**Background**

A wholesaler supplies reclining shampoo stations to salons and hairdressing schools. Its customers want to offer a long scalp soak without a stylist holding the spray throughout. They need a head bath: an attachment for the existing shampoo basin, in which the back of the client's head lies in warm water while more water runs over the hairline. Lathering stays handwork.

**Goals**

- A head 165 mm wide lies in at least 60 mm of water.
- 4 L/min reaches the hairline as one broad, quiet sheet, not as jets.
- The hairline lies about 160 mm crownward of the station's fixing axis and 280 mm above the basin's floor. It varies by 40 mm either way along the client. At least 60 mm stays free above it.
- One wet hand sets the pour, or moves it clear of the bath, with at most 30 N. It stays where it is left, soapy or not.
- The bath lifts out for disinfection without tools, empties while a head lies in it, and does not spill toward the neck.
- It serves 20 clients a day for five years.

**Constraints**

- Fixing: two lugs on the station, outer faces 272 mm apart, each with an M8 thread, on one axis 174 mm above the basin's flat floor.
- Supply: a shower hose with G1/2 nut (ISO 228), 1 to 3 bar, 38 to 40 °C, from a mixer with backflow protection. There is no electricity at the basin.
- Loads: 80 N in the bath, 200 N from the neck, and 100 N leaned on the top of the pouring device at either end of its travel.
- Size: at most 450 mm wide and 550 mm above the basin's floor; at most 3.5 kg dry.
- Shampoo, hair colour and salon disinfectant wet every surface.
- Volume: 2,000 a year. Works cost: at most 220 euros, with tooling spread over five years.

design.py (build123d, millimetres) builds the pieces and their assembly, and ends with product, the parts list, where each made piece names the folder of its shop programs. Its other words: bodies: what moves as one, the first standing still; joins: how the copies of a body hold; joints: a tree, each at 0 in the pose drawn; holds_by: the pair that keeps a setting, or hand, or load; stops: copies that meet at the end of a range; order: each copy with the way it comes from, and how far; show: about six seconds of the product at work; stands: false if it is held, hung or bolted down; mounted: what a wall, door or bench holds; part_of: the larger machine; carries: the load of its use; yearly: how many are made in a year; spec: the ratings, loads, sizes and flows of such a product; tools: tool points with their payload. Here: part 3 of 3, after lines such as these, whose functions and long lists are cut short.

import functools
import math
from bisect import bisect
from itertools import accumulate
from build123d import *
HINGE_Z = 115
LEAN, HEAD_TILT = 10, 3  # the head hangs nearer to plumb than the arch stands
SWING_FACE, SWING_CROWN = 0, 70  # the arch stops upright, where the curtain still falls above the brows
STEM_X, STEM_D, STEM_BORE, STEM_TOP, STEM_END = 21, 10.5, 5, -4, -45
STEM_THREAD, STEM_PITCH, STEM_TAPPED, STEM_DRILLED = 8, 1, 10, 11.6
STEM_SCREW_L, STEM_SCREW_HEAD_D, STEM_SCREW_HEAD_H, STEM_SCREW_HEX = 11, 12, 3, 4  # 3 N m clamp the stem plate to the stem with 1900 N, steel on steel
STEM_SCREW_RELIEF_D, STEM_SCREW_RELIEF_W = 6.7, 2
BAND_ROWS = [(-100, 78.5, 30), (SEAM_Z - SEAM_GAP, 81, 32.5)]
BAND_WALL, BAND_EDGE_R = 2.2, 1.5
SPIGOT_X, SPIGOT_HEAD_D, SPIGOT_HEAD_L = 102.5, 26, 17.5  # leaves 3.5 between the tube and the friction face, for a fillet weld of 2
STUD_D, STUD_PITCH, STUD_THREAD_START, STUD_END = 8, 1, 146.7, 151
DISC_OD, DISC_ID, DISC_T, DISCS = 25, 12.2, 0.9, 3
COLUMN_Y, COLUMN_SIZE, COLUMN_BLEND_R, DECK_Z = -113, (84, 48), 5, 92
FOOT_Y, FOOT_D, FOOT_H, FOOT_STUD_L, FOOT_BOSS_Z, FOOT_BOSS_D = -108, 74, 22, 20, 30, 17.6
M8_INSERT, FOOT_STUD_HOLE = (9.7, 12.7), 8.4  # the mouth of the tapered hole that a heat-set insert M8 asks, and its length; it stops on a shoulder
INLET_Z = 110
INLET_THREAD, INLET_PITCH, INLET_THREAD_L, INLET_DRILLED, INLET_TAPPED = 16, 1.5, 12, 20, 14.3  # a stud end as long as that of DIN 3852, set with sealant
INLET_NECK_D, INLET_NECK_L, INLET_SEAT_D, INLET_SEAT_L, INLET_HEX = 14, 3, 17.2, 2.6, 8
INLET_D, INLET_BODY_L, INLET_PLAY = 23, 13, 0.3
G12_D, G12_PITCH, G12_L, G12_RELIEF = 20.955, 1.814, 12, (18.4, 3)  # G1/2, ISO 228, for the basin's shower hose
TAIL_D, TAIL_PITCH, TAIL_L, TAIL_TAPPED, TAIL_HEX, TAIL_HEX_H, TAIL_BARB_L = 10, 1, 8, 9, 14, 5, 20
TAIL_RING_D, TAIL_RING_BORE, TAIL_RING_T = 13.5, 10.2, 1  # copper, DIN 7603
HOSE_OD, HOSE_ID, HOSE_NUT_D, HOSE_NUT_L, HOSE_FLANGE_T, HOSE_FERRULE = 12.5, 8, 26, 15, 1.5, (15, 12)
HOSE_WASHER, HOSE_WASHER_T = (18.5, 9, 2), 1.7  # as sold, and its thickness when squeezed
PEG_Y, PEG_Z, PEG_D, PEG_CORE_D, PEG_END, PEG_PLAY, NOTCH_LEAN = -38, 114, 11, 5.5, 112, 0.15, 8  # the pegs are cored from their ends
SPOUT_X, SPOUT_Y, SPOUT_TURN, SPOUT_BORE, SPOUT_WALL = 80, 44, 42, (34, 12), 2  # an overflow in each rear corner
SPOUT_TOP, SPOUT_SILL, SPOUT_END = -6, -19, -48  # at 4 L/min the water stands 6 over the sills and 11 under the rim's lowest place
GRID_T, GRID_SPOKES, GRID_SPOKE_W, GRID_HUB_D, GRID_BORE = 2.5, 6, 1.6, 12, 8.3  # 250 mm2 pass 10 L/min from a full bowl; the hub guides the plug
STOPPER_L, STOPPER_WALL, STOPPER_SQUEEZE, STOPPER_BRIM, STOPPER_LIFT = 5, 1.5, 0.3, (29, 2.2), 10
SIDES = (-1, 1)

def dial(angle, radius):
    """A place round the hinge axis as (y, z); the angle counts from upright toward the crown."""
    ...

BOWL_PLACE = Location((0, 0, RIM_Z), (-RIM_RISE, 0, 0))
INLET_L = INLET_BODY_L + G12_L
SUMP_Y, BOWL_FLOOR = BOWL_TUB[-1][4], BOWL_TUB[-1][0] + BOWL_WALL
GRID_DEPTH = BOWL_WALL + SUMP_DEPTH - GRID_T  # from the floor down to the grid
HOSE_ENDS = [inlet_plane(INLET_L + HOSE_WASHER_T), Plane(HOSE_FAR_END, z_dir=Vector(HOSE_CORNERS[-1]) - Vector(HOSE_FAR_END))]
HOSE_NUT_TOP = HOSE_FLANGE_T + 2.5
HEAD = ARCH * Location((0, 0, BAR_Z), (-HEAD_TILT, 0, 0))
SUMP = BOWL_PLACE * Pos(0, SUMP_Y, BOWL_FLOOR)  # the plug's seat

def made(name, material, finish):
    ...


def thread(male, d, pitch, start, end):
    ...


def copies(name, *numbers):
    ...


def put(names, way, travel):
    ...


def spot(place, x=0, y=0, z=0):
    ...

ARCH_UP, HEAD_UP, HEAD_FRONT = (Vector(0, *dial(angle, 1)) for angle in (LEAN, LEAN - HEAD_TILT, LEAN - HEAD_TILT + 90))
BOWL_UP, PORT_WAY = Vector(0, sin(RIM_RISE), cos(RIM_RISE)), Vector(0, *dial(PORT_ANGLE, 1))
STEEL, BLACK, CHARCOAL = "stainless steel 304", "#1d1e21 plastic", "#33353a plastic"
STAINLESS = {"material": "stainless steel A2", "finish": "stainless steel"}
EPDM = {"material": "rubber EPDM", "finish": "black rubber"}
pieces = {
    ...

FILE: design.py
    **made("Arch", STEEL, "satin stainless steel"), **made("Stem", STEEL, "stainless steel"), **made("Spigot", STEEL, "stainless steel"),
    **made("Spigot plug", STEEL, "stainless steel"), **made("Stem screw", "stainless steel 303", "stainless steel"), **made("Post", "stainless steel 303", "stainless steel"),
    **made("Nut washer", "stainless steel 303", "stainless steel"),
    **made("Front shell", "PC-ABS", CHARCOAL), **made("Rear shell", "PC-ABS", CHARCOAL), **made("Top pad", "PC-ABS", CHARCOAL), **made("Front insert", "ABS", BLACK),
    **made("Chamber", "ABS", "#d8d8d2 plastic"), **made("Outlet band", "ABS", "#565b56 plastic"),
    **made("Stem plate", STEEL, "stainless steel"), **made("Baffle", STEEL, "stainless steel"), **made("Screen", STEEL, "stainless steel"), **made("Gasket", "silicone", "#b5452f rubber"),
    **made("Bowl", "PP", "frosted clear plastic"), **made("Neck cushion", "foam", "black rubber"), **made("Drain plug", "silicone", "#9a9da3 rubber"),
    "Head screw": {"bought": "TAPPING 2.9x9.5", **STAINLESS},
    "Base screw": {"bought": "TAPPING 3.5x13", **STAINLESS},
    "Band screw": {"bought": "ISO7045 M3x8", **STAINLESS},
    "Short screw": {"bought": "ISO4762 M4x12", **STAINLESS},
    "Long screw": {"bought": "ISO7045 M4x45", **STAINLESS},
    "Cradle screw": {"bought": "ISO4762 M4x16", **STAINLESS},
    "Sole screw": {"bought": "ISO7380 M4x10", **STAINLESS},
    "Bar screw": {"bought": "ISO7380 M6x16", **STAINLESS},
    "Mount screw": {"bought": "ISO7380 M8x16", **STAINLESS, "hosted": True},
    "Washer": {"bought": "ISO7089 M4", **STAINLESS},
    "Sleeve": {"bought": "spacer sleeve for M4, 6 x 4.3 x 8, stainless", **STAINLESS, "grams": 0.9},
    "Lock nut": {"bought": "ISO4035 M8x1", **STAINLESS},  # a socket draws it and its washer onto the spigot's shoulder: 6 N m, with threadlocker
    "Foot nut": {"bought": "ISO4035 M8", **STAINLESS},
    "Chamber insert": {"bought": "INSERT M3x5"},
    "Foot insert": {"bought": "knurled brass heat-set insert M8, 12.7 long, for a 9.7 hole", "material": "brass", "finish": "brass", "grams": 2.6,
                    "threads": [thread(False, 8, 1.25, (0, 0, 0), (0, 0, -M8_INSERT[1]))]},
    "Stem O-ring": {"bought": "ORING 8x2", **EPDM},
    "Spigot O-ring": {"bought": "ORING 13.5x1.5", **EPDM},
    "Inlet O-ring": {"bought": "ORING 14x2", **EPDM},
    "Disc spring": {"bought": "disc spring DIN 2093 B, 25 x 12.2 x 0.9, 790 N, stainless", "material": "stainless spring steel 301", "finish": "stainless steel", "grams": 2.64},
    "Hose tail": {"bought": "hose barb fitting M10x1, hose 6 mm, straight, brass", "material": "brass", "finish": "brass", "grams": 13.8,
                  "threads": [thread(True, TAIL_D, TAIL_PITCH, (0, 0, -TAIL_RING_T), (0, 0, -TAIL_L))]},
    "Tail ring": {"bought": "flat sealing ring DIN 7603 10 x 13.5 x 1, copper, for M10", "material": "copper, annealed", "finish": "copper", "grams": 0.55},
    "Ear clamp": {"bought": "single-ear hose clamp 10.5 mm, stainless", **STAINLESS, "grams": 1},
    "Left feed hose": {"bought": "braided silicone hose 6 x 10, 6 bar, cut to length", "material": "silicone", "finish": "#e4e4de rubber", "grams": 14},
    "Right feed hose": {"bought": "braided silicone hose 6 x 10, 6 bar, cut to length", "material": "silicone", "finish": "#e4e4de rubber", "grams": 14},
    "Valve cartridge": {"bought": "check valve and 4 L/min flow regulator cartridge 14 x 18", "material": "acetal (POM)", "finish": "white plastic", "grams": 3},
    "Supply hose": {"bought": "shower hose 12.5 mm, reinforced soft PVC, 10 bar, with two ribbed G1/2 nuts", "material": "soft PVC hose", "finish": "#101012 plastic", "grams": 68,
                    "threads": [thread(False, G12_D, G12_PITCH, *(HOSE_ENDS[0].offset(z).origin for z in (HOSE_NUT_TOP - HOSE_NUT_L, -HOSE_WASHER_T)))]},
    "Hose washer": {"bought": "flat hose washer G1/2, 18.5 x 9 x 2", **EPDM, "grams": 0.5},
    "Suction cup": {"bought": "suction foot 74 mm with M8 x 20 stud", **EPDM, "grams": 48},
    "Foot stud": {"bought": "suction foot 74 mm with M8 x 20 stud", **STAINLESS, "grams": 12, "threads": [thread(True, 8, 1.25, (0, 0, FOOT_H), (0, 0, FOOT_H + FOOT_STUD_L))]},
}
pieces["Stem"]["threads"] = [thread(False, STEM_THREAD, STEM_PITCH, (0, 0, STEM_END), (0, 0, STEM_END + STEM_TAPPED))]
pieces["Stem screw"]["threads"] = [thread(True, STEM_THREAD, STEM_PITCH, (0, 0, -STEM_SCREW_RELIEF_W), (0, 0, -STEM_SCREW_L))]
pieces["Spigot"]["threads"] = [thread(True, STUD_D, STUD_PITCH, (0, 0, STUD_THREAD_START - SPIGOT_X), (0, 0, STUD_END - SPIGOT_X))]
pieces["Inlet"]["threads"] = [thread(True, INLET_THREAD, INLET_PITCH, (0, 0, -INLET_NECK_L), (0, 0, -INLET_THREAD_L)),
                              thread(True, G12_D, G12_PITCH, (0, 0, INLET_BODY_L + G12_RELIEF[1]), (0, 0, INLET_L))]
pieces["Manifold"]["threads"] = [thread(False, INLET_THREAD, INLET_PITCH, (0, INLET_SEAT_L, INLET_Z - DECK_Z), (0, INLET_TAPPED, INLET_Z - DECK_Z))]


def hinge_steps(n, hand):
    """One hinge: cradle, posts, swivel block and hanger are screwed together on the spigot, and then the nut presses the discs to their height."""
    out, inward, pair, posts = Vector(SIDES[n - 1], 0, 0), Vector(-SIDES[n - 1], 0, 0), (2 * n - 1, 2 * n), range(3 * n - 2, 3 * n + 1)
    discs = range(DISCS * (n - 1) + 1, DISCS * n + 1)
    return [
        {"group": f"{hand} swivel", "steps": [{"put": copies("Swivel block", n)}, put(copies("Tail ring", 2 * n), PORT_WAY, 10), put(copies("Hose tail", 2 * n), PORT_WAY, 15),
                                              put(copies("Post", *posts), inward, 20)]},
        put(copies("Friction washer", pair[0]), out, 35), put(copies("Spigot O-ring", *pair), out, 35), put([f"@{hand} swivel"], out, 60),
        put([f"{hand} cradle-1"], inward, 45), put([f"{hand} hanger-1"], out, 20), put(copies("Washer", *posts), inward, 10), put(copies("Long screw", *posts), inward, 50),
        *[put(copies(name, k), out, 20) for name, k in (("Friction washer", pair[1]), ("Keyed washer", n), *(("Disc spring", k) for k in discs), ("Nut washer", n), ("Lock nut", n))],
    ]


def cradle_steps(n):
    """A cradle is dowelled and screwed to the frame."""
    inward, pair = Vector(-SIDES[n - 1], 0, 0), (2 * n - 1, 2 * n)
    return [put(copies("Sleeve", *pair), inward, 15), put(copies("Washer", *(6 + k for k in pair)), inward, 10), put(copies("Cradle screw", *pair), inward, 20)]


SIX = range(1, 7)
FEED_HOSES = ["Left feed hose-1", "Right feed hose-1"]
order = [
    {"put": ["Arch-1"]},
    put(copies("Stem", 1, 2), -HEAD_UP, 20),
    # Each plug is dropped onto its seat and welded while the spigot stands alone, head up
    *[{"group": f"spigot {n}", "steps": [{"put": copies("Spigot", n)}, put(copies("Spigot plug", n), (-side, 0, 0), 10)]} for n, side in enumerate(SIDES, 1)],
    put(["@spigot 1"], -ARCH_UP, 20), put(["@spigot 2"], -ARCH_UP, 20),
    put(["Top pad-1"], -HEAD_UP, 35), put(copies("Stem O-ring", 1, 2), -HEAD_UP, 20),
    {"group": "chamber", "steps": [{"put": ["Chamber-1"]}, put(copies("Chamber insert", *SIX), -HEAD_UP, 12),
                                   put(["Stem plate-1"], -HEAD_UP, 45), put(copies("Head screw", 7, 8, 9, 10), -HEAD_UP, 50)]},
    put(["@chamber"], -HEAD_UP, 25), put(copies("Stem screw", 1, 2), -HEAD_UP, 55),
    put(["Baffle-1"], -HEAD_UP, 40), put(copies("Head screw", 5, 6), -HEAD_UP, 45),
    put(["Front shell-1"], HEAD_FRONT, 40), put(["Front insert-1"], HEAD_FRONT, 10), put(["Rear shell-1"], -HEAD_FRONT, 40), put(copies("Head screw", 1, 2, 3, 4), -HEAD_FRONT, 35),
    put(["Gasket-1"], -HEAD_UP, 12),
    {"group": "outlet", "steps": [{"put": ["Outlet band-1"]}, put(["Screen-1"], HEAD_UP, 12)]},
    put(["@outlet"], -HEAD_UP, 15), put(copies("Band screw", *SIX), -HEAD_UP, 35),
    *hinge_steps(1, "Left"), *hinge_steps(2, "Right"),
    put(["Neck bar-1"], (0, 0, 1), 20), put(["Bar screw-1"], (-1, 0, 0), 20), put(["Bar screw-2"], (1, 0, 0), 20),
    # The hoses are pushed onto the hinges' tails and crimped there now, before the frame stands in the pincers' way
    put(copies("Ear clamp", 2, 4), PORT_WAY, 30),
    {"put": FEED_HOSES, "in_place": "threaded"},
    {"group": "manifold", "steps": [{"put": ["Manifold-1"]}, put(copies("Tail ring", 1, 3), (0, 0, -1), 10), put(copies("Hose tail", 1, 3), (0, 0, -1), 15)]},
    {"group": "inlet", "steps": [{"put": ["Inlet-1"]}, put(["Inlet O-ring-1"], (0, 1, 0), 15)]},
    {"group": "frame", "steps": [{"put": ["Frame-1"]}, put(["@manifold"], (0, 0, 1), 45), put(copies("Short screw", 1, 2), (0, 0, -1), 70),
                                 put(["Column cap-1"], (0, 0, 1), 40), put(copies("Base screw", 7, 8), (0, 0, 1), 45), put(["@inlet"], (0, -1, 0), 25), put(["Valve cartridge-1"], (0, -1, 0), 25),
                                 put(copies("Nut plate", 1, 2), (0, 0, -1), 45)]},  # the frame lies upside down from here until its cover is on
    put(["@frame"], PORT_WAY, 60),  # the hoses' free ends hang down out of its way
    *cradle_steps(1), *cradle_steps(2),
    # The other two clamps are slipped over the free ends, which are laid into the frame, pushed onto the manifold's tails and crimped in the open column
    *[{"put": [clamp], "along": feed} for clamp, feed in zip(copies("Ear clamp", 1, 3), FEED_HOSES)],
    {"group": "cover", "steps": [{"put": ["Frame cover-1"]}, put(["Foot insert-1"], (0, 0, -1), 15)]},
    put(["@cover"], (0, 0, -1), 30), put(copies("Base screw", *SIX), (0, 0, -1), 30),
    put(["Left housing-1"], (-1, 0, 0), 55), put(["Right housing-1"], (1, 0, 0), 55), put(copies("Sole screw", 1, 2), (0, 0, -1), 15),  # each comes off alone
    {"group": "foot", "steps": [{"put": ["Suction cup-1", "Foot stud-1"]}, put(["Foot nut-1"], (0, 0, 1), 20)]},
    put(["@foot"], (0, 0, -1), 20),
    put(["Mount screw-1"], (-1, 0, 0), 20), put(["Mount screw-2"], (1, 0, 0), 20),
    put(["Hose washer-1"], (0, -1, 0), 10),
    put(["Supply hose-1"], (0, -1, 0), 20),
    {"group": "bowl", "steps": [{"put": ["Bowl-1"]}, put(["Neck cushion-1"], BOWL_UP, 25), put(["Drain plug-1"], BOWL_UP, 35)]},  # the plug's knob is pulled through the hub, wet
    {"put": ["@bowl"], "path": [[0, *dial(-NOTCH_LEAN, 15)], [0, 0, 85], [0, -340, 0]]},
]

# The friction washers float between their two faces, and are counted with the arch
swinging = {"Arch": 1, "Stem": 2, "Spigot": 2, "Spigot plug": 2, "Spigot O-ring": 4, "Friction washer": 4, "Keyed washer": 2, "Disc spring": 2 * DISCS, "Nut washer": 2, "Lock nut": 2,
            "Stem O-ring": 2, "Stem screw": 2, "Stem plate": 1, "Top pad": 1, "Chamber": 1, "Baffle": 1, "Screen": 1, "Gasket": 1, "Outlet band": 1, "Front shell": 1, "Rear shell": 1,
            "Front insert": 1, "Head screw": 10, "Chamber insert": 6, "Band screw": 6}
OUTLET = spot(HEAD, z=BAND_ROWS[0][0])

# The only supply is water from the basin's mixer, 38 to 40 C at 1 to 3 bar: there is no motor, cable or board.
product = {
    "name": "Salon head bath",
    "yearly": 2000,
    "pieces": pieces,
    "bodies": {"base": ["Frame-1"], "arch": [copy for name, count in swinging.items() for copy in copies(name, *range(1, count + 1))], "plug": ["Drain plug-1"]},
    "joins": [
        # TIG, purged, in a jig whose two copper bushes hold the shanks in line and cool the friction faces
        *[[copy, "Arch-1", "weld"] for copy in copies("Stem", 1, 2) + copies("Spigot", 1, 2)],
        *[[f"Spigot plug-{n}", f"Spigot-{n}", "weld"] for n in (1, 2)],  # TIG
        ["Front insert-1", "Front shell-1", "glue"],  # solvent cement
        # The knurled inserts are pressed in hot, and the plastic melts round them
        *[[f"Chamber insert-{n}", "Chamber-1", "press"] for n in SIX],
        ["Foot insert-1", "Frame cover-1", "press"],
        *[[f"Ear clamp-{n}", "Left feed hose-1" if n < 3 else "Right feed hose-1", "crimp"] for n in (1, 2, 3, 4)],
        ["Neck cushion-1", "Bowl-1", "clamp"],  # its groove is narrower than the seat
        *[["Bowl-1", seat, "rests"] for seat in ("Left cradle-1", "Right cradle-1", "Manifold-1", "Neck bar-1")],
    ],
    "joints": [
        {"name": "swing", "type": "hinge", "on": "base", "moves": "arch", "at": [0, 0, HINGE_Z], "axis": [1, 0, 0], "range": [SWING_FACE - LEAN, SWING_CROWN - LEAN],
         "holds_by": ["Friction washer-4", "Swivel block-2"]},  # all four washers hold alike
        {"name": "drain", "type": "slide", "on": "base", "moves": "plug", "at": spot(SUMP), "axis": list(BOWL_UP), "range": [0, STOPPER_LIFT], "holds_by": ["Drain plug-1", "Bowl-1"]},
    ],
    "stops": [*[{"joint": "swing", "at": angle - LEAN, "between": [f"Keyed washer-{n}", f"{hand} hanger-1"]} for angle in (SWING_FACE, SWING_CROWN) for n, hand in ((1, "Left"), (2, "Right"))],
              *[{"joint": "drain", "at": lift, "between": ["Drain plug-1", "Bowl-1"]} for lift in (0, STOPPER_LIFT)]],
    "tools": [{"on": "Outlet band-1", "at": OUTLET, "payload_kg": 0.15}],  # the water in the head and the arch, counted at the outlet
    "order": order,
    "show": [{"move": {"swing": 60}, "seconds": 1.5}, {"move": {"swing": -5}, "seconds": 1.8}, {"move": {"swing": 12}, "seconds": 1},
             {"move": {"swing": 0}, "seconds": 0.7}, {"move": {"drain": STOPPER_LIFT}, "seconds": 0.6}, {"move": {"drain": 0}, "seconds": 0.6}],
    "carries": [{"on": ["Bowl-1"], "newtons": 80}, {"on": ["Neck cushion-1"], "newtons": 200}],  # a head with the water round it, and the neck
    "stands": False,  # it is fixed in the basin
    "part_of": "shampoo station",
    "mounted": ["Left hanger-1", "Right hanger-1", "Suction cup-1"],  # the hangers are screwed to the station; every weight lies between them and the cup, and presses it on the basin's floor
    "spec": {
        "grams": 2500,
        "mates": [["Inlet-1", "G1/2"], ["Mount screw-1", "M8"], ["Mount screw-2", "M8"]],
        "loads": [{"in": "Manifold-1", "bar": 3}, {"in": "Arch-1", "bar": 3}, {"joint": "swing", "newtons": 100}],  # a lean on the top bar, against a stop
        "flows": [{"of": "water", "bar": 3, "in": spot(HOSE_ENDS[1].location, z=3), "out": spot(HEAD, z=BAND_ROWS[0][0] + BAND_WALL + 2)},  # in the trough, just over the slot
                  {"of": "water", "bar": 0.01, "in": spot(BOWL_PLACE, 0, SUMP_Y + 25, BOWL_FLOOR + 12), "out": spot(SUMP, y=9, z=-GRID_DEPTH - GRID_T - 2), "open": {"drain": STOPPER_LIFT}, "shut": {"drain": 0}},
                  *[{"of": "water", "bar": 0.001, "in": spot(BOWL_PLACE, side * SPOUT_X, SPOUT_Y, SPOUT_SILL - 1), "out": spot(BOWL_PLACE, side * SPOUT_X, SPOUT_Y, SPOUT_END + 2), "bore": 10}
                    for side in SIDES]],
    },
}
